A regional health authority runs central stores that send linen, fluids and consumables to its hospitals. Staff push heavy cages along the same aisles all day, and strain injuries are rising. The authority needs a low, flat-topped mobile robot that carries loads through the stores by itself, and a floor-mounted charging dock that it returns to unattended.

It buys by open tender for many sites. Racks and conveyors will come from other suppliers, and local fitters must be able to replace worn parts with standard ones. The robots work indoors on dry concrete with worn joints and a few short ramps. Trained staff walk the same aisles. A robot that stops must never block an aisle for long.

The maker has sheet-metal, welding, machining, coating and electronics assembly shops. Its suppliers offer castings, forgings, mouldings, extrusions, rubber, springs, plating and circuit boards.

| Need | Target or limit |
|---|---|
| Volume | 500 sets a year |
| Price, robot with dock | under 4,500 dollars |
| Payload | 300 kg; centre up to 100 mm ahead of or behind the deck's middle, 300 mm above it |
| Speed, loaded | 1 m/s |
| Length, width, height over everything | 900, 700, 350 mm |
| Turning on the spot | within a 1.1 m circle |
| Robot's own mass | 80 kg at most |
| Floor | keeps driving over humps and dips of 15 mm; short ramps of 8% |
| Power failure, loaded | stops from full speed in 0.5 m; holds on 8% |
| Moved by hand, loaded, level | 100 N at most |
| Running time; recharge | 6 h; 10 h |
| Parking error at the dock | 20 mm to either side |
| Obstacle view round the front | 220° |
| Emergency stops | in reach from both long sides |
| Detection of people | ISO 3691-4; bidders must declare any shortfall |
| Top modules | at least 16 M8 threads; 12 V and CAN |
| Protection | IP20 |

The designer's answer:

**What the load asks**

I expect the robot to weigh 65 to 72 kg, so I size for 372 kg laden. Rolling resistance of 2% and a start at 0.3 m/s² need 372 × (0.2 + 0.3) ≈ 185 N. An 8% ramp needs 372 × 9.81 × 0.10 = 365 N. The load may sit 100 mm off the middle either way, so every axle load has two extremes.

**1. Two driven wheels near the middle, four casters**

Steered wheels would need steering drives and could not turn on the spot so simply. Two wheels at opposite speeds turn the robot about a point 15 mm behind the plan's middle. The farthest front corner then sweeps a circle of about 935 mm.

**2. Load-sharing rockers, not springs**

With all wheels fixed, a dip would leave a drive wheel hanging. Sprung drive wheels fail on load. To use the full 457 N of braking at a friction of 0.6, springs must press each tyre down with 381 N. Two make 762 N, more than the empty robot's 706 N, so it would stand on its drive wheels.

Instead, a rocker on each side carries a drive wheel ahead of its pivot and a rear caster behind it. The arms are 135 and 200 mm, so the tyre takes about 60% of what the pivot brings, and its grip rises with the payload. Over the permitted load positions each tyre carries about 515 to 980 N. Polyurethane buffers end the swing at 4.4° each way. That is 10 mm at the wheel, or 17 mm against the line of the casters.

The rockers are milled from 6061 bar. Both turn in bronze bushes on one 25 mm C45 shaft. With the load fully back, the shaft sees (979 × 134 + 574 × 40) / 1,519 ≈ 101 MPa at the lug, and 588 × 52 / 1,519 ≈ 20 MPa more if the tyre slides sideways.

**3. Hub motors and separate brakes**

A geared motor in line with the wheel must fit into the 106 mm between tyre and frame rail, which is too short for motor, gearbox and bearings. A direct-drive motor fits inside the 140 mm wheel and has no gears to wear.

| For each wheel | Needs | Has |
|---|---|---|
| Start on the level | 6.5 N m | 12 N m rated |
| 8% ramp | 12.8 N m | 30 N m peak |
| Speed at 1 m/s | 136 rpm | 350 W / 12 N m = 29 rad/s, about 280 rpm |
| Tyre grip at 0.6, load fully forward | 92 N to start | 309 N |
| Two bearings, 6005 and 6003 | about 500 N each; 1.3 kN if the tyre slides sideways | static ratings above 3 kN |
| Hollow shaft at its clamp | 979 N × 74 mm, plus 588 N × 70 mm in a sideways slide | 95 MPa in C45 |

The tyre can slip before peak torque is reached. That limits hard starts, not normal ones.

A bought 16 N m spring-applied brake on each rocker gives 2 × 16 / 0.07 = 457 N without power. A button releases both, and its circuit bypasses the main switch and the controller. On an 8% ramp that frees 292 − 73 = 219 N, and with a latching button the robot would run away. So the button is on a bought hand lead, and the brakes close when it is let go. The lead plugs into a socket in one long side, in place of a link plug that closes the stop circuit, so the motors stay off while it is in. One lead comes with each robot, to hang in the aisles where staff can reach it quickly; the model has its socket, but not yet the lead.

**4. A welded tube frame under a cast deck**

The price decides here. At 500 a year, sawn 30 × 30 × 2 tube and laser-cut plate need only a welding jig. With the load fully back, the rear posts bring 2,943 × 270 / 490 = 1,620 N, 170 mm behind the pivot. The two rails then see 1,620 × 170 / (2 × 1,865) = 74 MPa, with no help from the base plate or deck.

A 6 mm steel deck would weigh 22 kg and could push the robot past 80 kg. A ribbed A356 casting is estimated at 12 kg and gives full-depth M8 threads. Sand casting needs a pattern, not a die. The deck has 20 blind M8 holes round its edge and a socket for 12 V and CAN.

**5. One scanner in a slot across the nose**

The slot runs from 118 to 166 mm above the floor, and its back wall is a V. The scanner at its point sees about 245°, less the narrow shadows of two 12 mm posts that tie lip to brow. A depth camera looks out above it. The scanner's near-field output goes straight to the drive's forward inhibit.

A safety-rated scanner at each end does not fit the price, so I declare that shortfall. One must go into the nose all the same, wired to a safety relay of its own that resets itself once the way is clear; room and price have to be worked out. The tail needs a pressure-sensitive edge in the stop circuit; its place round the contacts and sockets, clear of the dock, has to be worked out. The model below has none of the changes I still call for; scanner, edge and the front casters' rocking beam hold up its release.

**6. A dock that takes a push**

The robot backs on at no more than 0.1 m/s. Its two brass strips are 86 mm long and meet sprung bars 80 mm long; at 20 mm of error they still overlap by 63 mm. The bars give 8 mm. If the robot overruns, four rubber bobbins of 60 N/mm give another 6 mm, at 4 × 60 × 6 = 1,440 N. A 4 mm steel channel takes that to the floor, and two props behind the robot's contacts take it to the rear beam. The plastic housing carries none of it.

**7. Power and cables**

A bought 38.4 V, 25 Ah lithium iron phosphate pack lies low between the rails. Power runs through a 40 A fuse and a contactor to a two-channel drive. A bought safety relay reads four stop buttons, two on each long side. Motor leads leave through the hollow shafts and arch, slack, to clips on the rails, so the rockers can swing. No lead bends tighter than three diameters. Loops let the scanner down through its hatch and the deck up off its posts.

**Making**

- Frame: sawn S235 tube and laser-cut plate, welded in a jig. Pivot lugs are reamed in line and post caps tapped after welding.
- Shell: DC01 sheet, mostly 1.2 mm, laser-cut and rolled or folded. Only the lip, which slopes round the corners, needs a press tool.
- Deck: sand cast, then milled, drilled and tapped.
- Rockers and clamp caps: milled. Shafts, hubs, drums and wheel covers: turned. Tyres: cut from sheets of rubber lagging and bonded on.
- Shelves and dock steelwork: laser-cut and folded. Contacts: milled brass in acetal.
- Dock housing: three ABS mouldings.
- Bought: motor parts, brakes, bearings, casters, battery, drive, computer, sensors, switchgear and fasteners.

**Assembly and service**

1. Weld and coat the frame; fit the front casters.
2. Build each rocker on the bench with motor, brake and rear caster. Lift both in and slide the pivot shaft through; shim its ends.
3. Fit speaker, scanner, switchgear, battery and the two loaded shelves.
4. Lower the finished shell on and fasten its six nuts from below.
5. Fit lamps and lenses, plug in the deck's socket and bolt the deck down with eight M8 screws.
6. Build the dock. On site, its front comes off for the two floor screws.

The deck's eight screws open the whole bay. The scanner comes out from below.

**Check against the brief**

| Target | Verdict |
|---|---|
| 500 a year | met: no process here needs more volume |
| Price | not costed; tube frame, sand casting and single press tool serve it, the safety-rated scanner will not |
| Payload 300 kg | to be tested; deck estimated under 50 MPa with 0.5 mm sag |
| 1 m/s | met: 136 rpm needed, about 280 rpm at the motor's rating |
| Size | met: 818 × 626 × 317 mm over the buttons |
| Turning circle | met: 935 mm |
| Mass | to be weighed; an estimated 65 to 72 kg leaves as little as 8 kg for rocking beam, larger pack, guards and the other changes |
| Humps and dips | to be tested; the rockers give 17 mm, but the 48 mm casters need rounded edges, and a twisted floor can unload one tyre when the load is forward; the front casters must hang on a rocking beam that passes behind the scanner's hatch, where the speaker stands; its room and stops are to be worked out |
| 8% ramp | to be tested; above rated torque, so short climbs only |
| Stop in 0.5 m | to be tested; 0.35 m worked, slightly more with the load forward, plus 0.1 m for every 0.1 s that the brakes take to close |
| Hold on 8% | met with both tyres loaded: 457 N against 292 N; in doubt where a twisted floor unloads one, as the other brake's 229 N holds only with the help of rolling resistance, so this too needs the rocking beam |
| Moved by hand | to be tested; 372 × 9.81 × 0.02 = 73 N |
| 6 h running | to be tested; 960 Wh / 160 W = 6.0 h, with no reserve to reach the dock, so the pack must grow; room and charging time to be worked out |
| 10 h recharge | to be tested; 25 Ah / 3.1 A = 8.1 h, but 10 h put back only 31 Ah, so a pack beyond that needs a stronger charger |
| Parking error | met: 63 mm overlap |
| 220° view | missed: the scanner sees about 245°, but each slot post cuts a gap of 4° inside the 220°; the posts must move back beyond that angle, and their new place is to be worked out |
| Emergency stops | met: two on each long side |
| ISO 3691-4 | missed: the near field is not safety-rated, and nothing senses astern |
| Top modules | met: 20 threads, 12 V and CAN |
| IP20 | missed: the robot is open underneath; guards hung below the base plate must close its gaps to under 12.5 mm, clear of the rockers and motor leads as they swing |

Other trade-offs remain. A load centred behind the pivot shaft, 135 mm behind the axle, is out of bounds; further back, the chassis leans onto its rear buffers. With the load fully back and 300 mm up, about 1.3 m/s² does the same, and a power failure while reversing at speed would brake at 1.4 m/s². So the control board holds all reversing, taken as the mean of both wheels, to 0.1 m/s, from which that braking lasts only 0.07 s. Pushed by hand, the robot has no such limit, and letting go of the lead's button brakes it as hard, so staff must push it nose first when its load sits back. Bearings, seals and casters are standard parts. A moulded tyre would have to come from the maker, so each tyre is a strip of plain 6 mm rubber lagging, sold in sheets for conveyor drums, which fitters can bond on cold between the wheel's covers; its grip, joint and wear are to be tested. The body shades the radio antenna astern; reception is to be tested along the aisles, and if it drops out, a second antenna must go to the tail. If the battery's own protection has cut out, the brakes release only with the charger plugged in, so their release needs a small battery of its own, whose place and charging are to be worked out.

design.py (build123d, millimetres) builds the pieces and their assembly, and ends with product, the parts list, where each made piece names the folder of its shop programs. Its other words: bodies: what moves as one, the first standing still; joins: how the copies of a body hold; joints: a tree, each at 0 in the pose drawn; after: joints that move first; holds_by: the pair that keeps a setting, or hand, or load; loose: taken away before the rest moves; stops: copies that meet at the end of a range; rolls: how it runs on the floor; springs: their two ends; cables: drawn only; order: each copy with the way it comes from, and how far; show: about six seconds of the product at work; along: threaded on before the wire is fixed; beside: lies by the product; carries: the load of its use; yearly: how many are made in a year; spec: the ratings, loads, sizes and flows of such a product; drives: what moves each axis; tools: tool points with their payload. Part 1 of 4:

FILE: design.py
"""300 kg autonomous mobile robot base with its charging dock. The robot drives forward along -x."""
from functools import cache
from math import asin, atan2, cos, degrees, hypot, radians, sin, tan

from build123d import *


SIDES = (-1, 1)
PITCH = {3: 0.5, 4: 0.7, 5: 0.8, 6: 1, 8: 1.25, 10: 1.5, 12: 1.75}  # ISO metric coarse

# Envelope and plan
LENGTH, WIDTH, HEIGHT = 804, 590, 317
END, SIDE = LENGTH / 2, WIDTH / 2
CORNER_R = 70
BOW_ANGLE = 10
BOW_FLAT = 3  # a short flat between the bow and each corner
BOW_R = (SIDE - BOW_FLAT * cos(radians(BOW_ANGLE)) - CORNER_R * (1 - sin(radians(BOW_ANGLE)))) / sin(radians(BOW_ANGLE))
SIDE_FRONT = -END + BOW_R * (1 - cos(radians(BOW_ANGLE))) + BOW_FLAT * sin(radians(BOW_ANGLE)) + CORNER_R * cos(radians(BOW_ANGLE))
SIDE_REAR, REAR_FLAT = END - CORNER_R, SIDE - CORNER_R
AXLE_X = 15
EDGE_BREAK = 0.3  # on the cut edges of shell, base plate and deck that a hand meets

# Shell
SKIN, SEAM_GAP = 1.2, 0.2
SKIRT_Z, LIP_Z, PLATEAU_Z, CEILING_Z, LEDGE_Z, RIM_Z = 49, 80, 118, 166, 280, 296
SLOT_END = -60
VEE_ANGLE, VEE_BLEND, VEE_NOSE_X, VEE_NOSE_R = 52, 80, -285, 20
VEE_FOOT_Z, VEE_LEG = 108, 10  # the slot wall steps up over the frame
LIP_RUN, LIP_CORNER_R, LIP_CORNER_X, LIP_EDGE_R = 30, 38, -308, 4
LIP_WAIST, LIP_NOSE_X = (-326, 176), -360
CEILING_LAP = 8
LEDGE_T, LEDGE_W = 2, 32
BAND_INSET, LENS_T, BAND_GAP, DECK_GAP = 5, 3, 0.5, 1.5
BAND_H = RIM_Z - LEDGE_Z - DECK_GAP  # the deck stands on the posts, clear of the welded shell
BAND_X, BAND_Y = (-254, 271), 148
LAMP_INSET, LAMP_T, LAMP_H = 12, 5, 12
SLOT_POST, SLOT_POST_D = (-316, 176), 12
SLOT_POST_TAP, SLOT_POST_HOLE = 11, 6  # M5 at both ends
SLOT_POSTS = [(SLOT_POST[0], s * SLOT_POST[1]) for s in SIDES]

# Controls: x or y along the wall, then z
STOP_X, STOP_Z = (-248, 266), 242  # the far side has the same pair
BUTTON_D, BUTTON_HOLE, STOP_HEAD_D, START_HEAD_D, BUTTON_PROUD, BUTTON_STROKE = 22, 22.3, 31, 28, 18, 4
BUTTON_COLLAR, BUTTON_NECK = (26, 4), (23, 3)
STOP_PLATE_D, STOP_PLATE_T = 56, 2
START_AT, START_PROUD, POWER_AT, POWER_D = (176, 193), 14, (128, 193), 16
RELEASE_AT, RELEASE_HEAD_D, RELEASE_PROUD = (STOP_X[1], 180), 25, 14  # a socket on the far side, drawn with its link plug in, takes the hand lead that opens the brakes, so that the robot can be pushed
PORT_Y, PORT_Z, PORT_D, PORT_THREAD = (96, 135, 174), 142, 12, (8, 7)  # M8 x 1 sockets to IEC 61076-2-104, in an M12 barrel
DISPLAY_Z, DISPLAY_SIZE = 195, (60, 41)
SWITCH_AT, SOCKET_AT = (-12, 78), (14, 78)
BOND_AT = (-12, 64)  # a screw for an antistatic drag strap
CONTACT_Z, CONTACT_PITCH = 121, 23
STRIP_SIZE, STRIP_PROUD, STRIP_SCREW_Y = (86, 12, 10), 4, 28
STRIP_THREAD, PLUNGER_THREAD = (4, 6), (3, 8.5)  # size and depth
TERMINAL_THREAD, TERMINAL_WAY = (3, 6.5), (18, 8)
TERMINAL_T, BARREL_AT, BARREL_END = 0.8, 5, 11
BLOCK_BOSS, BLOCK_FLANGE, BLOCK_STUD_Y = (94, 43, 1.5), (124, 51, 10), 55
ANTENNA_AT = (-340, 100)
TAB_X, TAB_SIZE, TAB_T = (-260, 120, 290), (30, 30, 22), 3
TAB_STUD, TAB_STUD_INSET, TAB_STUD_SEAT = (5, 16), 22, 4.97
TAB_HOLE, TAB_WASHER = 9, (5.3, 15, 2)  # 2 of float all round for the two weldments, under a thick DIN 7349 washer
CAMERA_BACK, BRACKET_T = -374, 2
CAMERA_Z, CAMERA_SIZE, CAMERA_WINDOW, CAMERA_SCREW_Y = 215, (25, 90, 25), (84, 20), 22.5

# Deck
DECK_T = 5
KEEL_Z, KEEL_INSET, KEEL_STEP, KEEL_ANGLE = 279, 38, 3, 60  # inside the shell's ledge, ribs and bosses step and slope down past the rim
BEVEL_H, BEVEL_ANGLE = 11, 30  # the flank of a 60 degree chamfer mill
BEVEL_W = BEVEL_H * tan(radians(BEVEL_ANGLE))
DECK_RIM, RIB_T, SPINE_T, CAST_DRAFT, POCKET_R, ROOT_R = 10, 4.5, 8, 2, 4, 3
POSTS = [(-208, 64), (-131, 176), (305, 44), (336, 230)]
POST_HOLES = [(x, s * y) for x, y in POSTS for s in SIDES]
OUTLET_AT = (140, 230)
BIG_BORE, EDGE_THREAD = 14, 8  # the edge holes are M8, for a rack or other top module
BIG_DEPTH, BIG_BOSS, EDGE_DEPTH, EDGE_DRILLED, SMALL_BOSS = 12, 30, 12, 15, 18
OUTLET_DEPTH, OUTLET_BARREL, OUTLET_HEX, OUTLET_BACK, OUTLET_SEAT = 4, 19, (17, 3), 11, 34  # the ninth large hole holds the socket for a top module
EDGE_INSET, REAR_INSET, EDGE_PITCH, EDGE_FIRST, END_HOLE_Y = 19, 21, 71, 56, (-88, -24, 24, 88)
GATE_BOSS, RISER_BOSS = FEED_BOSSES = [(AXLE_X + way * EDGE_FIRST, 0) for way in SIDES]
FEED_T = 14  # from these two bosses the melt feeds the crossings of the ribs beside them
EDGE_HOLES = (
    [(AXLE_X + way * (EDGE_FIRST + k * EDGE_PITCH), s * (SIDE - EDGE_INSET)) for s in SIDES for way in SIDES for k in range(3)]
    + [(END - REAR_INSET, y) for y in END_HOLE_Y]
    + [(-END + BOW_R - ((BOW_R - EDGE_INSET) ** 2 - y**2) ** 0.5, y) for y in END_HOLE_Y]
)

# Frame
PLATE_Z, PLATE_T, PLATE_INSET = 68, 3, 9
FLOOR_Z = PLATE_Z + PLATE_T
TUBE, TUBE_WALL, TUBE_R = 30, 2, 3
RAIL_Y, RAIL_FRONT, RAIL_TOP = 80, -320, FLOOR_Z + TUBE
RAIL_LENGTH, CROSS_LENGTH, OUTRIGGER_LENGTH, BEAM_LENGTH = POSTS[2][0] + TUBE / 2 - RAIL_FRONT, 2 * RAIL_Y - TUBE, 130, 2 * POSTS[3][1] - TUBE
REAR_BEAM_X, REAR_BEAM_Z = POSTS[2][0] + TUBE, 122  # it passes over the rockers' tails, behind two posts and between the corner posts
CAP_T, PAD_T, PAD = 8, 8, 82
POST_LENGTH, CORNER_POST_LENGTH = KEEL_Z - CAP_T - RAIL_TOP, KEEL_Z - CAP_T - FLOOR_Z
PROP_Y, PROP_T, PROP_GAP, PROP_LEAD = 41, 6, 0.3, 3

# Casters
CASTER_D, CASTER_W, CASTER_TRAIL = 48, 46, 18
CASTER_STEM, CASTER_HEX, CASTER_HOLE, CASTER_WASHER = (12, 35), (32, 4), 12.5, 2.5
FRONT_CASTER, REAR_CASTER = (-291, 184), (350, 140)
CASTERS = [(x, s * y) for x, y in (FRONT_CASTER, REAR_CASTER) for s in SIDES]
CASTER_TURNS = (0, 0, 180, 180)
OUTRIGGER_X = (FRONT_CASTER[0] + (PAD + TUBE) / 2, POSTS[1][0])  # behind the front casters, and under two posts

# Hub motor, along its axis from the middle of the tyre, outward
WHEEL_D, WHEEL_Y, TYRE_W = 140, 234, 66
AXLE_Z, RIM = WHEEL_D / 2, TYRE_W / 2
COVER_D, COVER_T, COVER_PCD, DISH_D, DISH_DEPTH = 133, 5, 121, 80, 1.5
DRUM_D, DRUM_BORE, DRUM_STEP, SPIGOT, DRUM_THREAD = 128, 114, 112, 2, 9
STACK, STATOR_D, STATOR_BORE, WINDING, AIR_GAP = 44, 105, 60, 5, 0.5
INNER_BEARING, OUTER_BEARING, SEAL = (25, 47, 12), (17, 35, 10), (25, 35, 7)  # 6005 C3, 6003 C3, DIN 3760
BEARING_AT = RIM - SPIGOT
SEAT_PRESS = 0.02  # N7, with retaining compound: the outer rings turn, and the covers warm up
JOURNAL_PLAY, SHAFT_RELIEF, END_FLOAT = 0.01, 0.05, 0.2  # g6, ground: the inner rings stand still, and slide on
INNER_BOSS_D, OUTER_BOSS_D = 57, 46
SHAFT_END, SHAFT_FLATS, SHAFT_BORE, COLLAR_D, LEAD_HOLE = -117, 21, 14, 30, 12
PHASE_D, PHASE_PITCH, PHASES_DZ = 2.8, 2.9, 3.6  # three PTFE cores of 2.5 mm2 side by side in the bore
ENCODER_D, ENCODER_DZ, BRAKE_LEAD_D, LEAD_SEAL_L = 5, -1.5, 3.5, 10
HUB_BORE, HUB_FROM, HUB_TO, HUB_RIM, HUB_RECESS = 22, -4, 18, (66, 2), 50
HUB_SLOT, HUB_SLOT_FLOOR, HUB_SLOT_R = 16, 21, 1.5  # the leads' way under the stator, from the outboard coil ends to the shaft
COIL_R, COIL_SIZE, SLOT_LEAD_R, HALL_D = 42, (14, 7), 26, 2
ENCODER_R, ENCODER_SIZE = 24, (16, 8)
KEY, KEY_LENGTH, KEY_DEPTH = 6, 16, 3.5  # DIN 6885
COLLAR_FROM = INNER_BEARING[2] - BEARING_AT
LEAD_AT, KEY_AT = (COLLAR_FROM + HUB_FROM) / 2, (HUB_FROM + HUB_TO) / 2

# Brake, between rocker and wheel; its disc slides on a square of the inner cover
BRAKE_D, BRAKE_L, BRAKE_DISC, BRAKE_THREAD, BRAKE_LEAD_AT = 96, 34, (78, 5), (5, 13), (-14, 38)
BRAKE_SCREWS = [(s * 27, 14) for s in SIDES]
SQUARE, SQUARE_D, SQUARE_L, SQUARE_PLAY = 42, 52, 11, 0.2

# Rockers, from the axle: each carries a drive wheel and a rear caster, and both swing on one shaft.
# The chassis stands on that shaft and the front casters; the shaft lies nearer the drive wheels than the rear casters, so the tyres take most of its load
ROCKER_Y, ROCKER_W = REAR_CASTER[1], 40
PIVOT_DX, PIVOT_DZ, EYE_R, BELLY_ANGLES = 135, -18, 20, (25, 20)
PIVOT_X, PIVOT_Z = AXLE_X + PIVOT_DX, AXLE_Z + PIVOT_DZ
NOSE_X, NOSE_TOP, NOSE_T, NECK_X = -75, 5, 16, -41
SADDLE_X, SADDLE_TOP, BACK_X, BACK_TOP, TAIL_PAST = 33, 28, 100, 18, 20
LOIN_X, RUMP_X = 230, 290  # the back stays low under the shelf beam, and rises behind it to the rear buffer
NUT_WELL, NUT_SEAT = 28, 10  # the caster's nut lies sunk in the tail
ROCKER_COVE, ROCKER_ROUND = 10, 3
CASTER_DX, TAIL_Z = REAR_CASTER[0] - AXLE_X, PLATE_Z - AXLE_Z
SHAFT_SEAT, SEAT_R, CLAMP_SPLIT, CLAMP_PLAY = INNER_BEARING[0] + 0.1, 3, 1, 0.2
CLAMP_L, CLAMP_T, CLAMP_THREAD = 52, 24.5, (6, 16)  # the screws are tightened to 10 N m
CLAMP_SCREWS = [(i * 18.5, j * 10) for i in SIDES for j in SIDES]
PIVOT_D, PIVOT_THREAD, PIVOT_WASHER, PIVOT_SET_SCREW = 25, (10, 22), (10.5, 30, 2.5), (5, 10)
PIVOT_PLAY = 0.08  # pressing the bushes in closes 0.03 of it
PIVOT_SHIM = (11, 17, 1)  # DIN 988; none to two under each washer suit the shaft to the welded lugs, so that each rocker keeps its end play
LUG_T, LUG_W, LUG_BELOW, LUG_R = 10, 48, 20, 12
LUG_Y = RAIL_Y + (TUBE + LUG_T) / 2
PIVOT_L = 2 * (2 * ROCKER_Y - LUG_Y - LUG_T / 2 - PIVOT_SHIM[2])  # each rocker runs midway between its lug and its washer
BUSH_D, BUSH_L, BUSH_FLANGE = 30, 18, (36, 14.7)
BUFFER_D, BUFFER_H, BUFFER_STUD, BUFFER_THREAD = 25, 10, (6, 10), 12
BUFFERS = [(-61, NOSE_TOP), (308, SADDLE_TOP)]
BEAM_TOP, STOP_BEAM_LENGTH, SHELF_BEAM_LENGTH = RAIL_TOP + TUBE, 90, 175
ARCH_T, ARCH_L, ARCH_TOP, ARCH_Y, ARCH_NOTCH = 1.5, 167, 155, (190, 291), (53, 81)
WHEEL_WAY, PIVOT_WAY = (-66, 96, 88, WIDTH), (PIVOT_X - 30, PIVOT_X + 30, RAIL_Y + TUBE / 2, 182)  # openings in the base plate: x from, to, y from, to
ROCKER_WAY = 64  # the width of the opening along each rocker, which ends round about the caster

# Battery and electrics
BATTERY, FOAM_T, FOAM_R = (320, 118, 155), 3, 5
BAY_PAD_SIZE, BAY_PAD_T = (280, 22), (CROSS_LENGTH - BATTERY[1]) / 2
BATTERY_TOP = FLOOR_Z + FOAM_T + BATTERY[2]
STRAP_W, STRAP_T, STRAP_FOOT = 60, 2, 26
MAT_SIZE, STRAP_PAD_SIZE = (BATTERY[0] - 4, BATTERY[1] - 4), (30, STRAP_W - 4)
STRAP_PAD_X, STRAP_PAD_T, STRAP_GAP = 138, 6, 4  # the strap squeezes its pads by a third
STRAP_SCREWS = [(i * (BATTERY[0] / 2 + 19), j * 18) for i in SIDES for j in SIDES]
SHELF_X, SHELF_Y, SHELF_L, SHELF_W, SHELF_Z, SHELF_T, SHELF_FOOT = 60, 172, 304, 144, 162, 2, 20
SHELF_SCREWS = [(i * (SHELF_L / 2 + 12), j * 52) for i in SIDES for j in SIDES]
UNIT_X, UNIT_SCREWS = -5, [(i * 70, j * 30) for i in SIDES for j in SIDES]
DRIVE_SIZE, COMPUTER_SIZE, UNIT_FLANGE, SOCKET_H = (130, 97, 32), (130, 120, 45), 2, 6
BOARD_X, POWER_BOARD, CONTROL_BOARD, BOARD_T, STANDOFF = 142, (120, 140), (120, 120), 1.6, 8
BOARD_HOLES = [(i * 55, j * 55) for i in SIDES for j in SIDES]
BOARD_Z = SHELF_Z - SHELF_T + STANDOFF
CONTACTOR_AT, FUSE_AT, SWITCHGEAR_SCREW = (240, 22), (240, -32), 32
CONTACTOR_H, FUSE_H, STUD_DX, POWER_STUD = 58, 22, 12, (5, 8)
TAP_LUG, TAP_HOLDER, TAP_AT = (10, 1), (18, 10, 16), -22  # the precharge lead's fuse, on the contactor's stud
SAFETY_AT, SAFETY_SIZE = (278, -222), (45, 76, 100)
SPEAKER_X, SPEAKER_SIZE, SPEAKER_HOLES = -256, (54, 22), 44
CLIP_BORE, CLIP_H, CLIP_X, CLIP_INSET = 9, 7, (-90, 110), 27.5
RAIL_CLIP_X, RAIL_CLIP_Y, BEND = 80, (RAIL_Y - 6, RAIL_Y + 6), 3  # no lead bends tighter than BEND diameters
BATTERY_SOCKETS = {"plus": (146, -48), "minus": (128, -48), "logic": (110, -48), "data": (146, 48)}
DRIVE_SOCKETS = dict(zip(("plus", "minus", "stop", "left phases", "left encoder", "right phases", "right encoder", "CAN", "field"), [(56 - 14 * k, 36) for k in range(9)]))
SAFETY_SOCKETS = {"board": (-11, 24), "drive": (-11, 0), "stops": (-11, -24), "feedback": (11, 24), "reset": (11, 0)}
COMPUTER_SOCKETS = dict(zip(("camera", "antenna", "scanner", "speaker", "supply", "serial", "port 1", "port 2", "port 3"), [(14 * k, -50) for k in range(-4, 5)]))
POWER_PLUGS = {"left brake": (-36, 63), "right brake": (-24, 63), "link": (2, 63), "contactor": (32, 63), "safety": (52, 37), "battery": (52, 16),
               "switch": (52, 0), "socket": (52, -17), "strips": (52, -34), "release": (22, -61), "computer": (-36, -61)}
LINK_PINS = ["+12V", "GND", "RELEASE_ON", "PC_OFF", "DOCKED", "PLUGGED", "VBAT", "VBUS", "STOP_OK", "CHARGE_ON", "PRECHARGE_ON", "DRIVE_ON"]
CONTROL_PLUGS = {"link": (0, -51), "CAN": (-32, -51), "battery": (32, -51), "serial": (-51, -20), "display": (51, -34), "power": (51, -12), "lamps": (51, 32),
                 "debug": (-51, 20), "module": (-14, 53)}
PIN_PITCH = {"XH": 2.5, "VH": 3.96, "Micro-Fit": 3, "Mini-Fit": 5.5, "XT30": 5}  # between the pins of the boards' plugs: JST XH and VH, Molex Micro-Fit and Mini-Fit Jr, Amass XT30
MICRO_FIT_ROW = 1  # its pins stand this far beside its place, its pegs on the other side
DISPLAY_PINS = {"red": -1.5, "black": -0.5, "grey": 1}  # in pitches from the plug's middle: 5 V, ground, and the two data pins

# Scanner
SCANNER_X, SCANNER_BODY, SCANNER_HEAD_D, SCANNER_H, SCANNER_HOLES = -322, (60, 50), 52, 85, 48
SCANNER_WINDOW, HATCH, HATCH_PLATE = (SCANNER_BODY[0] + 4, 10), (66, 102), (76, 126)
HATCH_SCREWS = [(SCANNER_X + i * 28, j * 57) for i in SIDES for j in SIDES]

# Dock, about its parting plane and the floor
DOCK_AT = (587, -19)
DOCK_R, DOCK_FLAT, DOCK_H, DOCK_CAP_Z, DOCK_WALL = 41, 81, 227, 214, 2.5
DOCK_RIM_Z = DOCK_CAP_Z - 0.4  # the cap clears the halves
DOCK_SOLE_Z, DOCK_TOE_Z, DOCK_FLARE_Z = 1, 5, 44
DOCK_FLARE, DOCK_END_FLARE = {-1: 24, 1: 6}, 16
DOCK_SEAM_Z, DOCK_SEAM = 45, (0.8, 0.4)  # the line above the foot: wide, deep
DOCK_SCREWS = [(s * 110, z) for s in SIDES for z in (48, 204)]
DOCK_GRIP, DOCK_GRIP_Z = (90, 26, 5), 172
INLET_X, INLET_Y, INLET_Z, INLET_TAB, INLET_NOTCH = 15, 105, 76, 28, 25  # the charger plugs into the far end
CAP_RINGS, CAP_OVAL, CAP_OVAL_Y, CAP_RELIEF = (28, 17), (62, 20), 50, 0.6
CAP_BOSSES = [(-14, s * 60) for s in SIDES]
GUIDE_SIZE = (94, 42, 47)
PLUNGER_SIZE, PLUNGER_OUT, PLUNGER_STROKE, PLUNGER_SCREW_Y = (80, 10), 58, 8, 24
DOCK_BASE_T, DOCK_BASE_R, DOCK_BASE_SCREWS = 8, 37, [(-14, s * 75) for s in SIDES]
ANCHOR_HOLE, DOCK_ANCHORS = 11, [(-22, s * 36) for s in SIDES]  # for two 8 mm concrete screws with hexagon heads, driven while the front is off
BUTTRESS_T, BUTTRESS_W, BUTTRESS_TOP, BUTTRESS_DEPTHS, BUTTRESS_WINDOW = 4, 112, 148, (22, 52), (62, 36)  # the cheeks' depths at top and foot
BOBBIN_D, BOBBIN_L, BOBBIN_STUD, BOBBINS = 15, 15, (4, 10), [(i * 39, j * 13) for i in SIDES for j in SIDES]
DOORWAY_GAP, GUIDE_GAP = 2, 1  # round the buttress in the chassis, and round the guide in the front
DOCK_SHEET, DOCK_TOP_Z, DOCK_WEB, DOCK_FLANGE = 1.5, 216, 116, 28
PLUNGER_BACK, GUIDE_FLOOR, GUIDE_THREAD = 25, 5, (11.5, 13.5)
PLUNGER_SPRING_D, PLUNGER_WIRE, PLUNGER_COILS, PLUNGER_FREE = 7, 0.6, 8, 26
DOCK_BOARD, DOCK_BOARD_Z = (100, 52), 180
DOCK_BOARD_HOLES = [(i * (DOCK_BOARD[0] / 2 - 5), j * (DOCK_BOARD[1] / 2 - 5)) for i in SIDES for j in SIDES]
DOCK_PLUGS = {"supply": (-24, -19), "contacts": (24, -21), "lamp": (0, 20)}
VH_MATED, DOCK_LEAD_D, DOCK_LEAD_TURN = 16.5, 2.5, 24  # a JST VH's height with its plug; the contacts' leads turn up behind the buttress
CONTACT_LEVELS = [CONTACT_Z + s * CONTACT_PITCH / 2 for s in SIDES]


# ---------------------------------------------------------------- outlines

def trace(start, heading, steps):
    """Edges from start along heading. A step is a length, or (radius, angle) for an arc, positive to the left."""
    at, way, edges = Vector(start), Vector(1, 0).rotate(Axis.Z, heading), []
    for step in steps:
        if isinstance(step, tuple):
            radius, angle = step
            arm = way.rotate(Axis.Z, -90 if angle > 0 else 90) * radius
            centre = at - arm
            edges.append(Edge.make_three_point_arc(at, centre + arm.rotate(Axis.Z, angle / 2), centre + arm.rotate(Axis.Z, angle)))
            at, way = centre + arm.rotate(Axis.Z, angle), way.rotate(Axis.Z, angle)
        else:
            edges.append(Edge.make_line(at, at + way * step))
            at += way * step
    return edges


def beside(start, heading, steps, gap):
    """The same trace, gap further to its left."""
    moved = Vector(start) + Vector(0, gap).rotate(Axis.Z, heading)
    return trace(moved, heading, [(s[0] - gap * (1 if s[1] > 0 else -1), s[1]) if isinstance(s, tuple) else s for s in steps])


def closed(edges, *corners):
    """The face inside these edges, closed through the corners."""
    points = [edges[-1] @ 1, *corners, edges[0] @ 0]
    return Face(Wire([*edges, *(Edge.make_line(a, b) for a, b in zip(points, points[1:]))]))


def strip(start, heading, steps, thickness, inset=0):
    """The section of a bent strip that lies to the left of a trace."""
    a, b = beside(start, heading, steps, inset), beside(start, heading, steps, inset + thickness)
    return Face(Wire([*a, *b, Edge.make_line(a[0] @ 0, b[0] @ 0), Edge.make_line(a[-1] @ 1, b[-1] @ 1)]))


FRONT_STEPS = [(CORNER_R, 90 - BOW_ANGLE), BOW_FLAT, (BOW_R, 2 * BOW_ANGLE), BOW_FLAT, (CORNER_R, 90 - BOW_ANGLE)]
REAR_STEPS = [(CORNER_R, 90), 2 * REAR_FLAT, (CORNER_R, 90)]
SIDE_LENGTH = SIDE_REAR - SIDE_FRONT
BAND_BOW, LENS_BOW = degrees(BAND_Y / BOW_R), degrees((BAND_Y + BAND_GAP) / BOW_R)
VEE_FLANK = (SLOT_END - VEE_NOSE_X - VEE_BLEND * sin(radians(VEE_ANGLE)) - VEE_NOSE_R * (1 - sin(radians(VEE_ANGLE)))) / cos(radians(VEE_ANGLE))
VEE_NOSE = 2 * (SIDE - VEE_BLEND * (1 - cos(radians(VEE_ANGLE))) - VEE_FLANK * sin(radians(VEE_ANGLE)) - VEE_NOSE_R * cos(radians(VEE_ANGLE)))
VEE_STEPS = [(VEE_BLEND, VEE_ANGLE), VEE_FLANK, (VEE_NOSE_R, 90 - VEE_ANGLE), VEE_NOSE, (VEE_NOSE_R, 90 - VEE_ANGLE), VEE_FLANK, (VEE_BLEND, VEE_ANGLE)]


def plan(inset=0, z=0):
    """The robot's outline seen from above."""
    return Pos(0, 0, z) * Face(Wire(beside((SIDE_REAR, SIDE), 180, [SIDE_LENGTH, *FRONT_STEPS, SIDE_LENGTH, *REAR_STEPS], inset)))


def behind_vee(inset, z):
    """All that lies behind the slot's back wall."""
    edges = beside((SLOT_END, SIDE), 180, VEE_STEPS, inset)
    return Pos(0, 0, z) * closed(edges, (SLOT_END, -WIDTH), (END, -WIDTH), (END, WIDTH), (SLOT_END, WIDTH))


def across_x(x):
    """A plane that looks rearward, with y across and z up."""
    return Plane((x, 0, 0), x_dir=(0, 1, 0), z_dir=(1, 0, 0))


UP = (0, 0, 1)
BASE = (Align.CENTER, Align.CENTER, Align.MIN)
TOP = (Align.CENTER, Align.CENTER, Align.MAX)


# ---------------------------------------------------------------- shell

def rim_edges(part, z):
    """The outer and inner edges of an upright wall's rim at this height."""
    return part.edges().filter_by(Plane.XY).filter_by_position(Axis.Z, z - 0.01, z + 0.01).filter_by(lambda e: e.length > 2 * SKIN)


def outer_edges(part, z):
    """Those of them that lie on the robot's outline."""
    return rim_edges(part, z).filter_by(lambda e: plan(0, z).outer_wire().distance_to(e @ 0.5) < SKIN / 2)


def wrap_as_cut():
    """One strip rolled all round, cut away under the brow; its seam is welded and ground on the far side."""
    steps = [AXLE_X - SIDE_FRONT, *FRONT_STEPS, SIDE_LENGTH, *REAR_STEPS, SIDE_REAR - AXLE_X - SEAM_GAP]
    with BuildPart() as part:
        extrude(Pos(0, 0, SKIRT_Z) * strip((AXLE_X, SIDE), 180, steps, SKIN), LEDGE_Z - SKIRT_Z, dir=UP)
        with Locations((SLOT_END, 0, 0)):
            Box(LENGTH, 2 * WIDTH, CEILING_Z, align=(Align.MAX, Align.CENTER, Align.MIN), mode=Mode.SUBTRACT)
        with BuildSketch(Plane.XZ):
            with Locations(*[(x, STOP_Z) for x in STOP_X]):
                Circle(BUTTON_HOLE / 2)
        extrude(amount=WIDTH, both=True, mode=Mode.SUBTRACT)
        with Locations(Plane.XZ.offset(-SIDE) * Pos(*RELEASE_AT)):
            Cylinder(BUTTON_HOLE / 2, 4 * SKIN, mode=Mode.SUBTRACT)
        with BuildSketch(across_x(END)):
            with Locations(START_AT):
                Circle(BUTTON_HOLE / 2)
            with Locations(POWER_AT, SOCKET_AT):
                Circle(POWER_D / 2 + 0.15)
            with Locations(*[(y, PORT_Z) for y in PORT_Y]):
                Circle(PORT_D / 2 + 0.15)
            with Locations((0, DISPLAY_Z)):
                Rectangle(DISPLAY_SIZE[0] - 3.6, DISPLAY_SIZE[1] - 3.6)
            with Locations((0, CONTACT_Z)):
                RectangleRounded(BLOCK_BOSS[0] + 0.6, BLOCK_BOSS[1] + 0.6, 3.3)
            with Locations(*[(s * BLOCK_STUD_Y, CONTACT_Z) for s in SIDES]):
                Circle(2)
            with Locations(BOND_AT):
                Circle(2.25)
            with Locations(SWITCH_AT):
                Rectangle(19.3, 13)  # KCD1 rocker cut-out
        extrude(amount=-2 * SKIN, mode=Mode.SUBTRACT)
        with BuildSketch(across_x(-END)):
            with Locations((0, CAMERA_Z)):
                Rectangle(*CAMERA_WINDOW)
        extrude(amount=10, both=True, mode=Mode.SUBTRACT)
    return part.part


def make_shell_wrap():
    """Its edges are broken on both sides at the skirt and the camera's window, and outside at brow, top and seam, where it is welded."""
    with BuildPart() as part:
        add(wrap_as_cut())
        seam = part.edges().filter_by(Axis.Z).filter_by_position(Axis.X, AXLE_X - SKIN, AXLE_X + SKIN).group_by(Axis.Y)[-1]
        window = part.edges().filter_by(lambda e: e.length > 2 * SKIN and (e.center() - Vector(-END, 0, CAMERA_Z)).length < CAMERA_WINDOW[0] / 2 + SKIN)
        chamfer([*rim_edges(part, SKIRT_Z), *outer_edges(part, CEILING_Z), *outer_edges(part, LEDGE_Z), *seam, *window], EDGE_BREAK)
    return part.part


def skirt_as_cut():
    """The strip under the lip; its butt welds to the wrap are ground flush."""
    side = SLOT_END - SIDE_FRONT
    with BuildPart() as part:
        extrude(Pos(0, 0, SKIRT_Z) * strip((SLOT_END, SIDE), 180, [side, *FRONT_STEPS, side], SKIN), LIP_Z - SKIRT_Z, dir=UP)
    return part.part


def make_lip_skirt():
    with BuildPart() as part:
        add(skirt_as_cut())
        chamfer([*rim_edges(part, SKIRT_Z), *outer_edges(part, LIP_Z)], EDGE_BREAK)
    return part.part


def lip_form(wall, below=0):
    """The solid under the lip's outer face (wall = 0) or its inner face, carried on below the skirt's edge."""
    rise = PLATEAU_Z - LIP_Z
    shift = wall * (LIP_RUN**2 + rise**2) ** 0.5 / rise
    corner_y = SIDE - LIP_RUN - LIP_CORNER_R
    foot_corner = trace((SIDE_FRONT, SIDE), 180, FRONT_STEPS[:1])[0]
    foot_waist = (-END + BOW_R - (BOW_R**2 - LIP_WAIST[1] ** 2) ** 0.5, LIP_WAIST[1])
    foot = [(0, SIDE), foot_corner @ 0, foot_corner @ 0.5, foot_corner @ 1, foot_waist, (-END, 0)]
    top_corner = trace((LIP_CORNER_X, corner_y + LIP_CORNER_R), 180, [(LIP_CORNER_R, 110)])[0]
    top = [(0, SIDE - LIP_RUN), top_corner @ 0, top_corner @ 0.5, top_corner @ 1, LIP_WAIST, (LIP_NOSE_X, 0)]
    inward = [(0, -1), (0, -1), (0.7, -0.7), (1, -0.1), (1, 0), (1, 0)]

    def section(z):
        far = [Vector(a) + (Vector(b) - Vector(a)) * ((z - LIP_Z) / rise) + Vector(n) * shift + Vector(0, 0, z) for a, b, n in zip(foot, top, inward)]
        near = [Vector(p.X, -p.Y, p.Z) for p in far]
        line, arc = Edge.make_line, Edge.make_three_point_arc
        return Face(Wire([line(*far[:2]), arc(*far[1:4]), line(*far[3:5]), arc(far[4], far[5], near[4]),
                          line(near[4], near[3]), arc(*near[3:0:-1]), line(near[1], near[0]), line(near[0], far[0])]))

    with BuildPart() as part:
        loft([section(LIP_Z - below), section(PLATEAU_Z - wall)], ruled=True)
        fillet([e for e in part.edges().group_by(Axis.Z)[-1] if e.center().X < -1], LIP_EDGE_R - wall)
    return part.part


def make_lip():
    with BuildPart() as part:
        add(lip_form(0))
        add(lip_form(SKIN, below=2), mode=Mode.SUBTRACT)
        extrude(behind_vee(0, 0), HEIGHT, dir=UP, mode=Mode.SUBTRACT)
        split(bisect_by=across_x(SLOT_END - 20), keep=Keep.BOTTOM)
        with BuildSketch():
            with Locations((SCANNER_X, 0)):
                RectangleRounded(SCANNER_WINDOW[0], *SCANNER_WINDOW)
            with Locations(*SLOT_POSTS):
                Circle(SLOT_POST_HOLE / 2)
        extrude(amount=HEIGHT, mode=Mode.SUBTRACT)
    return part.part


def make_slot_wall():
    with BuildPart() as part:
        extrude(Pos(0, 0, VEE_FOOT_Z) * strip((SLOT_END, SIDE), 180, VEE_STEPS, SKIN), CEILING_Z - VEE_FOOT_Z, dir=UP)
        for s in SIDES:
            leg = strip((SLOT_END, s * SIDE), 180, [(VEE_BLEND, s * VEE_ANGLE), VEE_LEG], s * SKIN)
            extrude(Pos(0, 0, LIP_Z) * leg, VEE_FOOT_Z - LIP_Z, dir=UP)
    return part.part


def make_slot_ceiling():
    with BuildPart() as part:
        extrude(plan(SKIN, CEILING_Z), SKIN, dir=UP)
        extrude(behind_vee(CEILING_LAP, 0), HEIGHT, dir=UP, mode=Mode.SUBTRACT)
        with Locations(*[(x, y, CEILING_Z) for x, y in SLOT_POSTS]):
            Hole(SLOT_POST_HOLE / 2)
        with Locations((*ANTENNA_AT, CEILING_Z)):
            Hole(PORT_D / 2 + 0.15)
    return part.part


def make_ledge():
    with BuildPart() as part:
        extrude(plan(SKIN, LEDGE_Z - LEDGE_T), LEDGE_T, dir=UP)
        extrude(plan(LEDGE_W), HEIGHT, dir=UP, mode=Mode.SUBTRACT)
    return part.part


def band(section, height=BAND_H):
    """A piece of the light band, about its mid height."""
    with BuildPart() as part:
        extrude(section, height / 2, dir=UP, both=True)
    return part.part


def front_corner(thickness, inset):
    x = BAND_X[0] - BAND_GAP
    return strip((x, SIDE), 180, [x - SIDE_FRONT, *FRONT_STEPS[:2], (BOW_R, BOW_ANGLE - LENS_BOW)], thickness, inset)


def rear_corner(thickness, inset):
    y = BAND_Y + BAND_GAP
    return strip((END, y), 90, [REAR_FLAT - y, REAR_STEPS[0], SIDE_REAR - BAND_X[1] - BAND_GAP], thickness, inset)


def make_side_band():
    return band(strip((BAND_X[1], SIDE), 180, [BAND_X[1] - BAND_X[0]], LEDGE_T, BAND_INSET))


def make_rear_band():
    return band(strip((END, -BAND_Y), 90, [2 * BAND_Y], LEDGE_T, BAND_INSET))


def make_front_band():
    start = (-END + BOW_R * (1 - cos(radians(BAND_BOW))), BOW_R * sin(radians(BAND_BOW)))
    return band(strip(start, 270 - BAND_BOW, [(BOW_R, 2 * BAND_BOW)], LEDGE_T, BAND_INSET))


def make_front_lens():
    return band(front_corner(LENS_T, BAND_INSET))


def make_rear_lens():
    return band(rear_corner(LENS_T, BAND_INSET))


def make_front_lamp():
    return band(front_corner(LAMP_T, LAMP_INSET), LAMP_H)


def make_rear_lamp():
    return band(rear_corner(LAMP_T, LAMP_INSET), LAMP_H)


# ---------------------------------------------------------------- deck

def deck_ribs():
    """Each rib from end to end, with its thickness; they run through the bosses, two thick ones carry the nose, and two short ones feed these as they freeze."""
    (x1, y1), (x2, y2), (x3, y3), (x4, _) = POSTS
    mid, rim_x, rim_y = AXLE_X + EDGE_FIRST, END - DECK_RIM, SIDE - DECK_RIM + 2
    ribs = [((x, -rim_y), (x, rim_y)) for x in (-298, x1, AXLE_X - EDGE_FIRST, mid, AXLE_X + EDGE_FIRST + 2 * EDGE_PITCH)]
    ribs += [((x2, -y2), (x2, y2)), ((x3, -y2), (x3, y2)), ((OUTLET_AT[0], y2), (OUTLET_AT[0], rim_y))]
    spines = []
    for s in SIDES:
        ribs += [((x3, s * y3), (rim_x + 2, s * y3)), ((-rim_x + 9, s * y2), (rim_x + 2, s * y2)), ((x4, s * y2), (x4, s * rim_y))]
        spines += [((-rim_x, s * y1), (x1, s * y1)), ((x1, s * y1), (x3, s * y3))]
    feeds = [[(x, s * (y1 + (y3 - y1) * (x - x1) / (x3 - x1))) for s in SIDES] for x, _ in FEED_BOSSES]
    return [(Vector(a), Vector(b), t) for ends, t in ((ribs, RIB_T), (spines, SPINE_T), (feeds, FEED_T)) for a, b in ends]


def deck_pockets(stock):
    """The hollows between rim, ribs and bosses."""
    deep = HEIGHT - DECK_T - KEEL_Z + stock
    with BuildSketch() as mouths:
        add(plan(DECK_RIM))
        with Locations(*POST_HOLES, OUTLET_AT, *FEED_BOSSES):
            Circle(BIG_BOSS / 2, mode=Mode.SUBTRACT)
        for x, y in EDGE_HOLES:
            out = Vector(0, y) if abs(y) > REAR_FLAT else Vector(x, 0)
            with Locations(Vector(x, y) + out.normalized() * EDGE_INSET):
                SlotCenterToCenter(2 * EDGE_INSET, SMALL_BOSS, rotation=90 if out.Y else 0, mode=Mode.SUBTRACT)
        for a, b, thick in deck_ribs():
            with Locations((a + b) / 2):
                Rectangle((b - a).length + RIB_T, thick, rotation=degrees(atan2(b.Y - a.Y, b.X - a.X)), mode=Mode.SUBTRACT)
    pockets = []
    for mouth in mouths.faces():
        edge = mouth.outer_wire().offset_2d(-POCKET_R).offset_2d(POCKET_R + stock * tan(radians(CAST_DRAFT)))
        with BuildPart() as pocket:
            extrude(Pos(0, 0, KEEL_Z - stock) * Face(edge), deep, dir=UP, taper=CAST_DRAFT)
            fillet(pocket.edges().group_by(Axis.Z)[-1], ROOT_R)
        pockets.append(pocket.part)
    return pockets


def deck_casting(stock=0):
    """The deck as cast, parted at the pockets' floor, with stock on its top, its bevel and the faces of rim, ribs and bosses."""
    slope, waist, step = tan(radians(CAST_DRAFT)), HEIGHT - (DECK_T if stock else BEVEL_H), RIM_Z - KEEL_STEP
    drafted = lambda z: plan((HEIGHT - BEVEL_H - z) * slope, z)
    ramped = lambda z: plan(KEEL_INSET + (step - z) / tan(radians(KEEL_ANGLE)), z)
    with BuildPart() as part:
        loft([drafted(RIM_Z - stock), drafted(waist), plan(BEVEL_W - stock / 2, HEIGHT + stock)], ruled=True)
        loft([ramped(KEEL_Z - stock), ramped(step), plan(KEEL_INSET, RIM_Z)], ruled=True)
        add(deck_pockets(stock), mode=Mode.SUBTRACT)
    return part.part


def make_deck():
    """With 300 kg on the two end rows, or on a patch 200 square in the middle, its ribs see under 50 MPa and its rim sags 0.5."""
    with BuildPart() as part:
        add(deck_casting())
        with Locations(*[(x, y, HEIGHT) for x, y in POST_HOLES]):
            CounterBoreHole(4.5, BIG_BORE / 2, BIG_DEPTH)
        with Locations(*[(x, y, HEIGHT) for x, y in EDGE_HOLES]):
            Hole(EDGE_THREAD / 2, EDGE_DEPTH)
            Hole(3.4, EDGE_DRILLED)
        with Locations((*OUTLET_AT, HEIGHT)):
            CounterBoreHole(PORT_D / 2, BIG_BORE / 2, OUTLET_DEPTH)
        with Locations((*OUTLET_AT, RIM_Z)):
            Cylinder(OUTLET_SEAT / 2, RIM_Z - KEEL_Z, align=TOP, mode=Mode.SUBTRACT)
    return part.part


# ---------------------------------------------------------------- dock housing

def dock_form(side, wall=0, past=0):
    """The solid inside one half of the dock: side -1 faces the robot. It runs on by past above and below."""
    def section(z, flare):
        deep, wide = DOCK_R - wall + flare * DOCK_FLARE[side], DOCK_R - wall + flare * DOCK_END_FLARE
        ends = [Edge.make_bezier((0, s * (DOCK_FLAT + wide), z), (side * deep, s * (DOCK_FLAT + wide), z), (side * deep, s * DOCK_FLAT, z), weights=[1, 0.5**0.5, 1]) for s in SIDES]
        return Face(Wire([*ends, *(Edge.make_line(ends[0] @ k, ends[1] @ k) for k in (0, 1))]))

    drop = 0.6 * wall
    turns = [radians(a) for a in range(0, 71, 10)]
    flare = [section(DOCK_FLARE_Z - (DOCK_FLARE_Z - DOCK_TOE_Z + drop) * sin(t) / sin(turns[-1]), (1 - cos(t)) / (1 - cos(turns[-1]))) for t in turns]
    with BuildPart() as part:
        loft(flare)
        extrude(flare[0], DOCK_RIM_Z - DOCK_FLARE_Z + past, dir=UP)
        extrude(flare[-1], DOCK_TOE_Z - drop - DOCK_SOLE_Z + past, dir=(0, 0, -1))
    return part.part


def dock_bosses(side, d):
    """The four screw bosses, from the chassis out to the wall."""
    start = DOCK_SHEET if side > 0 else 0
    with BuildPart() as part:
        with Locations(*[Plane((start, y, z), z_dir=(side, 0, 0)) for y, z in DOCK_SCREWS]):
            Cone(d / 2, d / 2 + 0.5, DOCK_R, align=BASE)
        add(dock_form(side, DOCK_WALL / 2), mode=Mode.INTERSECT)
    return part.part


def dock_grip(grow):
    """The hollow for the fingers in the dock's back."""
    with BuildPart() as part:
        with BuildSketch(across_x(DOCK_R - DOCK_GRIP[2] - grow)):
            with Locations((0, DOCK_GRIP_Z)):
                RectangleRounded(DOCK_GRIP[0] - 4 + 2 * grow, DOCK_GRIP[1] - 4 + 2 * grow, 4 + grow)
        extrude(amount=DOCK_GRIP[2] + (1 if grow else 2), taper=-20)
    return part.part


def dock_hollows(side):
    """What the outer mould half forms: the line above the foot, and the window for the contacts or the grip and screw wells."""
    with BuildPart() as part:
        with BuildSketch(Plane.XY.offset(DOCK_SEAM_Z)):
            SlotCenterToCenter(2 * DOCK_FLAT, 2 * DOCK_R + 2, rotation=90)
            SlotCenterToCenter(2 * DOCK_FLAT, 2 * (DOCK_R - DOCK_SEAM[1]), rotation=90, mode=Mode.SUBTRACT)
        extrude(amount=DOCK_SEAM[0] / 2, both=True)
        split(bisect_by=across_x(0), keep=Keep.TOP if side > 0 else Keep.BOTTOM)
        if side < 0:
            with BuildSketch(across_x(-DOCK_R + DOCK_WALL)):
                with Locations((0, CONTACT_Z)):
                    RectangleRounded(GUIDE_SIZE[0] + 2 * GUIDE_GAP, GUIDE_SIZE[1] + 2 * GUIDE_GAP, 4 + GUIDE_GAP)
            extrude(amount=-2 * DOCK_WALL, taper=-3)
        else:
            add(dock_grip(0))
            with Locations(*[across_x(DOCK_SHEET) * Pos(y, z) for y, z in DOCK_SCREWS]):
                Cylinder(1.7, DOCK_WALL, align=BASE)
                with Locations((0, 0, DOCK_WALL)):
                    Cone(3.1, 3.7, DOCK_R, align=BASE)
    return part.part


def make_dock_front():
    with BuildPart() as part:
        add(dock_form(-1))
        add(dock_form(-1, DOCK_WALL, 1), mode=Mode.SUBTRACT)
        add(dock_bosses(-1, 6))
        add(dock_hollows(-1), mode=Mode.SUBTRACT)
        with Locations(*[Plane((0, y, z), z_dir=(-1, 0, 0)) for y, z in DOCK_SCREWS]):
            Cone(1.2, 1.1, 12, align=BASE, mode=Mode.SUBTRACT)
    return part.part


def make_dock_back():
    with BuildPart() as part:
        add(dock_form(1))
        add(dock_form(1, DOCK_WALL, 1), mode=Mode.SUBTRACT)
        add(dock_bosses(1, 10))
        add(dock_grip(DOCK_WALL))
        add(dock_hollows(1), mode=Mode.SUBTRACT)
        with BuildSketch(Plane.XZ.offset(-DOCK_FLAT)):
            with Locations((INLET_X, INLET_Z)):
                Circle(INLET_NOTCH / 2)
            with Locations((-INLET_X, INLET_Z)):
                Circle(INLET_NOTCH / 2 + 1)
            make_hull()
        extrude(amount=-2 * DOCK_R, mode=Mode.SUBTRACT)  # the notch for the charger's plug
    return part.part

def cap_form(wall=0):
    with BuildPart() as part:
        with BuildSketch(Plane.XY.offset(DOCK_CAP_Z)):
            SlotCenterToCenter(2 * DOCK_FLAT, 2 * (DOCK_R - wall), rotation=90)
        extrude(amount=DOCK_H - DOCK_CAP_Z - wall, taper=1.5)
        fillet(part.edges().group_by(Axis.Z)[-1], 3.5 - wall)
    return part.part


def cap_relief():
    """The sunk ring, the grooves round the two ovals and the lamp's hole."""
    with BuildPart() as part:
        with BuildSketch(Plane.XY.offset(DOCK_H)):
            SlotCenterToCenter(2 * DOCK_FLAT, 2 * CAP_RINGS[0], rotation=90)
            SlotCenterToCenter(2 * DOCK_FLAT, 2 * CAP_RINGS[1], rotation=90, mode=Mode.SUBTRACT)
            with Locations(*[(0, s * CAP_OVAL_Y) for s in SIDES]):
                SlotOverall(*CAP_OVAL, rotation=90)
                SlotOverall(CAP_OVAL[0] - 4, CAP_OVAL[1] - 4, rotation=90, mode=Mode.SUBTRACT)
        extrude(amount=-CAP_RELIEF)
        with Locations((0, 0, DOCK_H)):
            Cylinder(2.55, DOCK_WALL, align=TOP)
    return part.part


def make_dock_cap():
    with BuildPart() as part:
        add(cap_form())
        add(cap_form(DOCK_WALL), mode=Mode.SUBTRACT)
        boss = DOCK_H - DOCK_WALL - DOCK_TOP_Z
        with Locations(*[(x, y, DOCK_TOP_Z) for x, y in CAP_BOSSES]):
            Cone(2.9, 3.1, boss, align=BASE)
            Cone(1.2, 1.1, boss, align=BASE, mode=Mode.SUBTRACT)
        add(cap_relief(), mode=Mode.SUBTRACT)
    return part.part


# ---------------------------------------------------------------- folded and turned sections

def folded(corners, thickness, plane):
    """The section of a sheet that is folded square at these corners of its mid line, with an inside radius of one thickness."""
    points = [Vector(c) for c in corners]
    legs = [b - a for a, b in zip(points, points[1:])]
    radius, steps = 1.5 * thickness, []
    for k, leg in enumerate(legs):
        if k:
            steps.append((radius, 90 if legs[k - 1].cross(leg).Z > 0 else -90))
        steps.append(leg.length - radius * ((k > 0) + (k < len(legs) - 1)))
    heading = -Vector(1, 0).get_signed_angle(legs[0])
    return plane * strip(points[0], heading, steps, thickness, -thickness / 2)


def hat(length, top, bottoms, foot, thickness):
    """bottoms: where its front foot and its rear foot stand."""
    x, high, toe = (length - thickness) / 2, top - thickness / 2, length / 2 + foot
    front, back = (z + thickness / 2 for z in bottoms)
    return folded([(-toe, front), (-x, front), (-x, high), (x, high), (x, back), (toe, back)], thickness, Plane.XZ)


def half_section(points):
    """The half section of a round piece through these (diameter, z) points."""
    return Face(Wire.make_polygon([(d / 2, 0, z) for d, z in points]))


def turned(points):
    with BuildPart() as part:
        revolve(half_section(points), Axis.Z)
    return part.part


def ring(bore, outside, z0, z1):
    return turned([(bore, z0), (outside, z0), (outside, z1), (bore, z1)])


def flats(across, z0, z1):
    """What is milled away to leave two flats."""
    with BuildPart() as part:
        with Locations(*[(0, s * (across / 2 + 5), z0) for s in SIDES]):
            Box(40, 10, z1 - z0, align=BASE)
    return part.part


# ---------------------------------------------------------------- fittings of the shell

TAB_TOP = FLOOR_Z + TAB_T


def make_shell_tab():
    """Its back lies on the wall at y = 0. The shell stands on six of these, whose studs pass through the base plate."""
    wide, reach, drop = TAB_SIZE
    mid = TAB_TOP - TAB_T / 2
    with BuildPart() as part:
        extrude(folded([(-reach, mid), (-TAB_T / 2, mid), (-TAB_T / 2, TAB_TOP - drop)], TAB_T, Plane.YZ), wide / 2, both=True)
        with Locations((0, SKIN - TAB_STUD_INSET, mid)):
            Hole(TAB_STUD_SEAT / 2)
    return part.part


def make_stop_plate():
    """It stiffens the wall where a stop button is struck."""
    with BuildPart() as part:
        Cylinder(STOP_PLATE_D / 2, STOP_PLATE_T, align=BASE)
        Hole(BUTTON_HOLE / 2)
    return part.part


def make_camera_bracket():
    x, z = CAMERA_BACK + BRACKET_T / 2, CEILING_Z + SKIN + BRACKET_T / 2
    with BuildPart() as part:
        extrude(folded([(x + 24, z), (x, z), (x, CAMERA_Z + 10)], BRACKET_T, Plane.XZ), CAMERA_SCREW_Y + 8, both=True)
        with Locations(*[across_x(x) * Pos(s * CAMERA_SCREW_Y, CAMERA_Z) for s in SIDES]):
            Hole(1.7)
    return part.part


SLOT_POST_L = CEILING_Z - PLATEAU_Z


def make_slot_post():
    """It ties the lip to the brow."""
    with BuildPart() as part:
        Cylinder(SLOT_POST_D / 2, SLOT_POST_L)
        chamfer(part.edges().filter_by(GeomType.CIRCLE), 0.5)
        with Locations(*[Plane((0, 0, s * SLOT_POST_L / 2), z_dir=(0, 0, s)) for s in SIDES]):
            Hole(2.5, SLOT_POST_TAP)
            Hole(2.1, SLOT_POST_TAP + 2.5)
    return part.part


STRIP_FLOOR = STRIP_PROUD - STRIP_SIZE[2]
BLOCK_BACK = -SKIN - BLOCK_FLANGE[2]
STRIP_SCREWS = [(i * STRIP_SCREW_Y, j * CONTACT_PITCH / 2) for j in SIDES for i in SIDES]


def terminal_ways():
    """Room for the ring terminal behind each contact."""
    with BuildSketch() as ways:
        with GridLocations(1, CONTACT_PITCH, 1, 2):
            SlotOverall(*TERMINAL_WAY)
    return ways.sketch


def make_contact_block():
    """z = 0 is the shell's outer face."""
    with BuildPart() as part:
        with BuildSketch(Plane.XY.offset(BLOCK_BACK)):
            RectangleRounded(*BLOCK_FLANGE[:2], 5)
        extrude(amount=BLOCK_FLANGE[2])
        with BuildSketch(Plane.XY.offset(-SKIN)):
            RectangleRounded(*BLOCK_BOSS[:2], 3)
        extrude(amount=SKIN + BLOCK_BOSS[2])
        with BuildSketch(Plane.XY.offset(STRIP_FLOOR)):
            with GridLocations(1, CONTACT_PITCH, 1, 2):
                SlotOverall(STRIP_SIZE[0] + 0.3, STRIP_SIZE[1] + 0.3)
        extrude(amount=STRIP_SIZE[2], mode=Mode.SUBTRACT)
        extrude(terminal_ways(), BLOCK_BACK, mode=Mode.SUBTRACT)
        with Locations(*STRIP_SCREWS, *[(s * BLOCK_STUD_Y, 0) for s in SIDES]):
            Hole(2.25)
    return part.part


def contact_bar(size, length, screw_y, fixing):
    """A round-ended bar. Its back at z = 0 has two tapped holes to hold it, and one for its terminal."""
    with BuildPart() as part:
        with BuildSketch():
            SlotOverall(*size)
        extrude(amount=length)
        chamfer(part.edges().group_by(Axis.Z)[-1], 1)
        for x, (d, depth) in ((-screw_y, fixing), (0, TERMINAL_THREAD), (screw_y, fixing)):
            with Locations((x, 0)):
                Cylinder(d / 2, depth, align=BASE, mode=Mode.SUBTRACT)
                Cylinder((d - PITCH[d]) / 2, depth + 1.2, align=BASE, mode=Mode.SUBTRACT)
    return part.part


def make_contact_strip():
    return contact_bar(STRIP_SIZE[:2], STRIP_SIZE[2], STRIP_SCREW_Y, STRIP_THREAD)


# ---------------------------------------------------------------- frame

def square(pitch, x=0, y=0):
    return [(x + i * pitch / 2, y + j * pitch / 2) for i in SIDES for j in SIDES]


TAB_STUDS = [(x, s * (SIDE - TAB_STUD_INSET)) for s in SIDES for x in TAB_X]
FRONT_FEET, REAR_FEET = ([(SHELF_X + x, s * SHELF_Y + y) for s in SIDES for x, y in SHELF_SCREWS if x * way > 0] for way in SIDES)
SWITCHGEAR_SCREWS = [(x + s * SWITCHGEAR_SCREW, y) for x, y in (CONTACTOR_AT, FUSE_AT, SAFETY_AT) for s in SIDES]
SPEAKER_SCREWS, SCANNER_SCREWS = square(SPEAKER_HOLES, SPEAKER_X), square(SCANNER_HOLES, SCANNER_X)
FLOOR_NUTS = FRONT_FEET + SWITCHGEAR_SCREWS


def base_plate_as_cut():
    with BuildPart() as part:
        with BuildSketch(Plane.XY.offset(PLATE_Z)):
            add(plan(PLATE_INSET))
            with Locations(*[(AXLE_X + CASTER_DX / 2, s * ROCKER_Y) for s in SIDES]):
                SlotCenterToCenter(CASTER_DX, ROCKER_WAY, mode=Mode.SUBTRACT)
            for x0, x1, y0, y1 in (WHEEL_WAY, PIVOT_WAY):
                with Locations(*[((x0 + x1) / 2, s * (y0 + y1) / 2) for s in SIDES]):
                    RectangleRounded(x1 - x0, y1 - y0, 6, mode=Mode.SUBTRACT)
            with Locations((END, 0)):
                RectangleRounded(80, 70, 6, mode=Mode.SUBTRACT)  # main switch and socket
            with Locations((SCANNER_X, 0)):
                RectangleRounded(*HATCH, 6, mode=Mode.SUBTRACT)  # the scanner passes with its lead plugged in
            with Locations((SPEAKER_X, 0)):
                with GridLocations(8, 1, 5, 1):
                    SlotOverall(28, 4, rotation=90, mode=Mode.SUBTRACT)
            with GridLocations(90, 1, 3, 1):
                RectangleRounded(60, 70, 10, mode=Mode.SUBTRACT)  # lightening, under the battery
            for spots, d in ((CASTERS[:2], CASTER_HOLE + 1.5), (TAB_STUDS, TAB_HOLE), (STRAP_SCREWS, 8.7), (FLOOR_NUTS, 5.4), (SPEAKER_SCREWS + HATCH_SCREWS, 3)):
                with Locations(*spots):
                    Circle(d / 2, mode=Mode.SUBTRACT)
        extrude(amount=PLATE_T)
    return part.part


def make_base_plate():
    """The edges of its outline and openings are broken on both faces; the round holes stay square for their clinch nuts and threads."""
    with BuildPart() as part:
        add(base_plate_as_cut())
        chamfer([e for face in part.faces().filter_by(Plane.XY) for e in face.edges() if not e.is_closed], EDGE_BREAK)
    return part.part


def make_scanner_plate():
    with BuildPart() as part:
        with BuildSketch(Plane.XY.offset(PLATE_Z)):
            with Locations((SCANNER_X, 0)):
                RectangleRounded(*HATCH_PLATE, 6)
            with Locations(*SCANNER_SCREWS, *HATCH_SCREWS):
                Circle(1.7, mode=Mode.SUBTRACT)
        extrude(amount=-PLATE_T)
    return part.part


def tube(length):
    with BuildPart() as part:
        with BuildSketch():
            RectangleRounded(TUBE, TUBE, TUBE_R)
            RectangleRounded(TUBE - 2 * TUBE_WALL, TUBE - 2 * TUBE_WALL, TUBE_R - TUBE_WALL, mode=Mode.SUBTRACT)
        extrude(amount=length)
    return part.part


def make_rail():
    return tube(RAIL_LENGTH)


def make_cross_member():
    return tube(CROSS_LENGTH)


def make_rear_beam():
    """It carries the corner posts, and meets the rockers' rear buffers."""
    return tube(BEAM_LENGTH)


def make_outrigger():
    return tube(OUTRIGGER_LENGTH)


def make_post():
    return tube(POST_LENGTH)


def make_corner_post():
    return tube(CORNER_POST_LENGTH)


PROP_L, PROP_DROP = END + BLOCK_BACK - PROP_GAP - REAR_BEAM_X - TUBE / 2, REAR_BEAM_Z + TUBE / 2 - CONTACT_Z


def make_block_prop():
    """With y down. It slopes from the rear beam to the middle of the contact block, and leads the dock's push into the beam; the block slides down past its cut corner."""
    half = TUBE / 2 - TUBE_R
    with BuildPart() as part:
        with BuildSketch() as side:
            Polygon((0, -half), (PROP_L, PROP_DROP - half), (PROP_L, PROP_DROP + half), (0, half), align=None)
            chamfer(side.vertices().group_by(Axis.X)[-1], PROP_LEAD)
        extrude(amount=PROP_T / 2, both=True)
    return part.part


def make_post_cap():
    with BuildPart() as part:
        with BuildSketch():
            RectangleRounded(TUBE, TUBE, TUBE_R)
        extrude(amount=CAP_T)
        Hole(4)
    return part.part


def make_caster_pad():
    with BuildPart() as part:
        with BuildSketch():
            RectangleRounded(PAD, PAD, 4)
            Circle(CASTER_HOLE / 2, mode=Mode.SUBTRACT)
        extrude(amount=PAD_T / 2, both=True)
    return part.part


def make_stop_beam():
    """It reaches out from the rail, over the rocker's front buffer."""
    return tube(STOP_BEAM_LENGTH)


SHELF_BEAM_HOLES = [y - RAIL_Y + TUBE / 2 for _, y in REAR_FEET if y > 0]


def make_shelf_beam():
    """It carries the shelf's short leg on its +y face."""
    with BuildPart() as part:
        add(tube(SHELF_BEAM_LENGTH))
        with Locations(*[Plane((0, TUBE / 2, z), z_dir=(0, 1, 0)) for z in SHELF_BEAM_HOLES]):
            Hole(2, TUBE_WALL)
    return part.part


def make_pivot_lug():
    """About the shaft, with y up. The two are reamed in line after welding; a set screw in the edge holds the shaft."""
    with BuildPart() as part:
        with BuildSketch() as side:
            with Locations((0, -LUG_BELOW)):
                Rectangle(LUG_W, RAIL_TOP - PIVOT_Z + LUG_BELOW, align=(Align.CENTER, Align.MIN))
            fillet(side.vertices().group_by(Axis.Y)[0], LUG_R)
            fillet(side.vertices().group_by(Axis.Y)[-1], TUBE_R)
        extrude(amount=LUG_T / 2, both=True)
        Hole(PIVOT_D / 2)
        with Locations(across_x(LUG_W / 2)):
            Hole(PIVOT_SET_SCREW[0] / 2, LUG_W / 2)
    return part.part
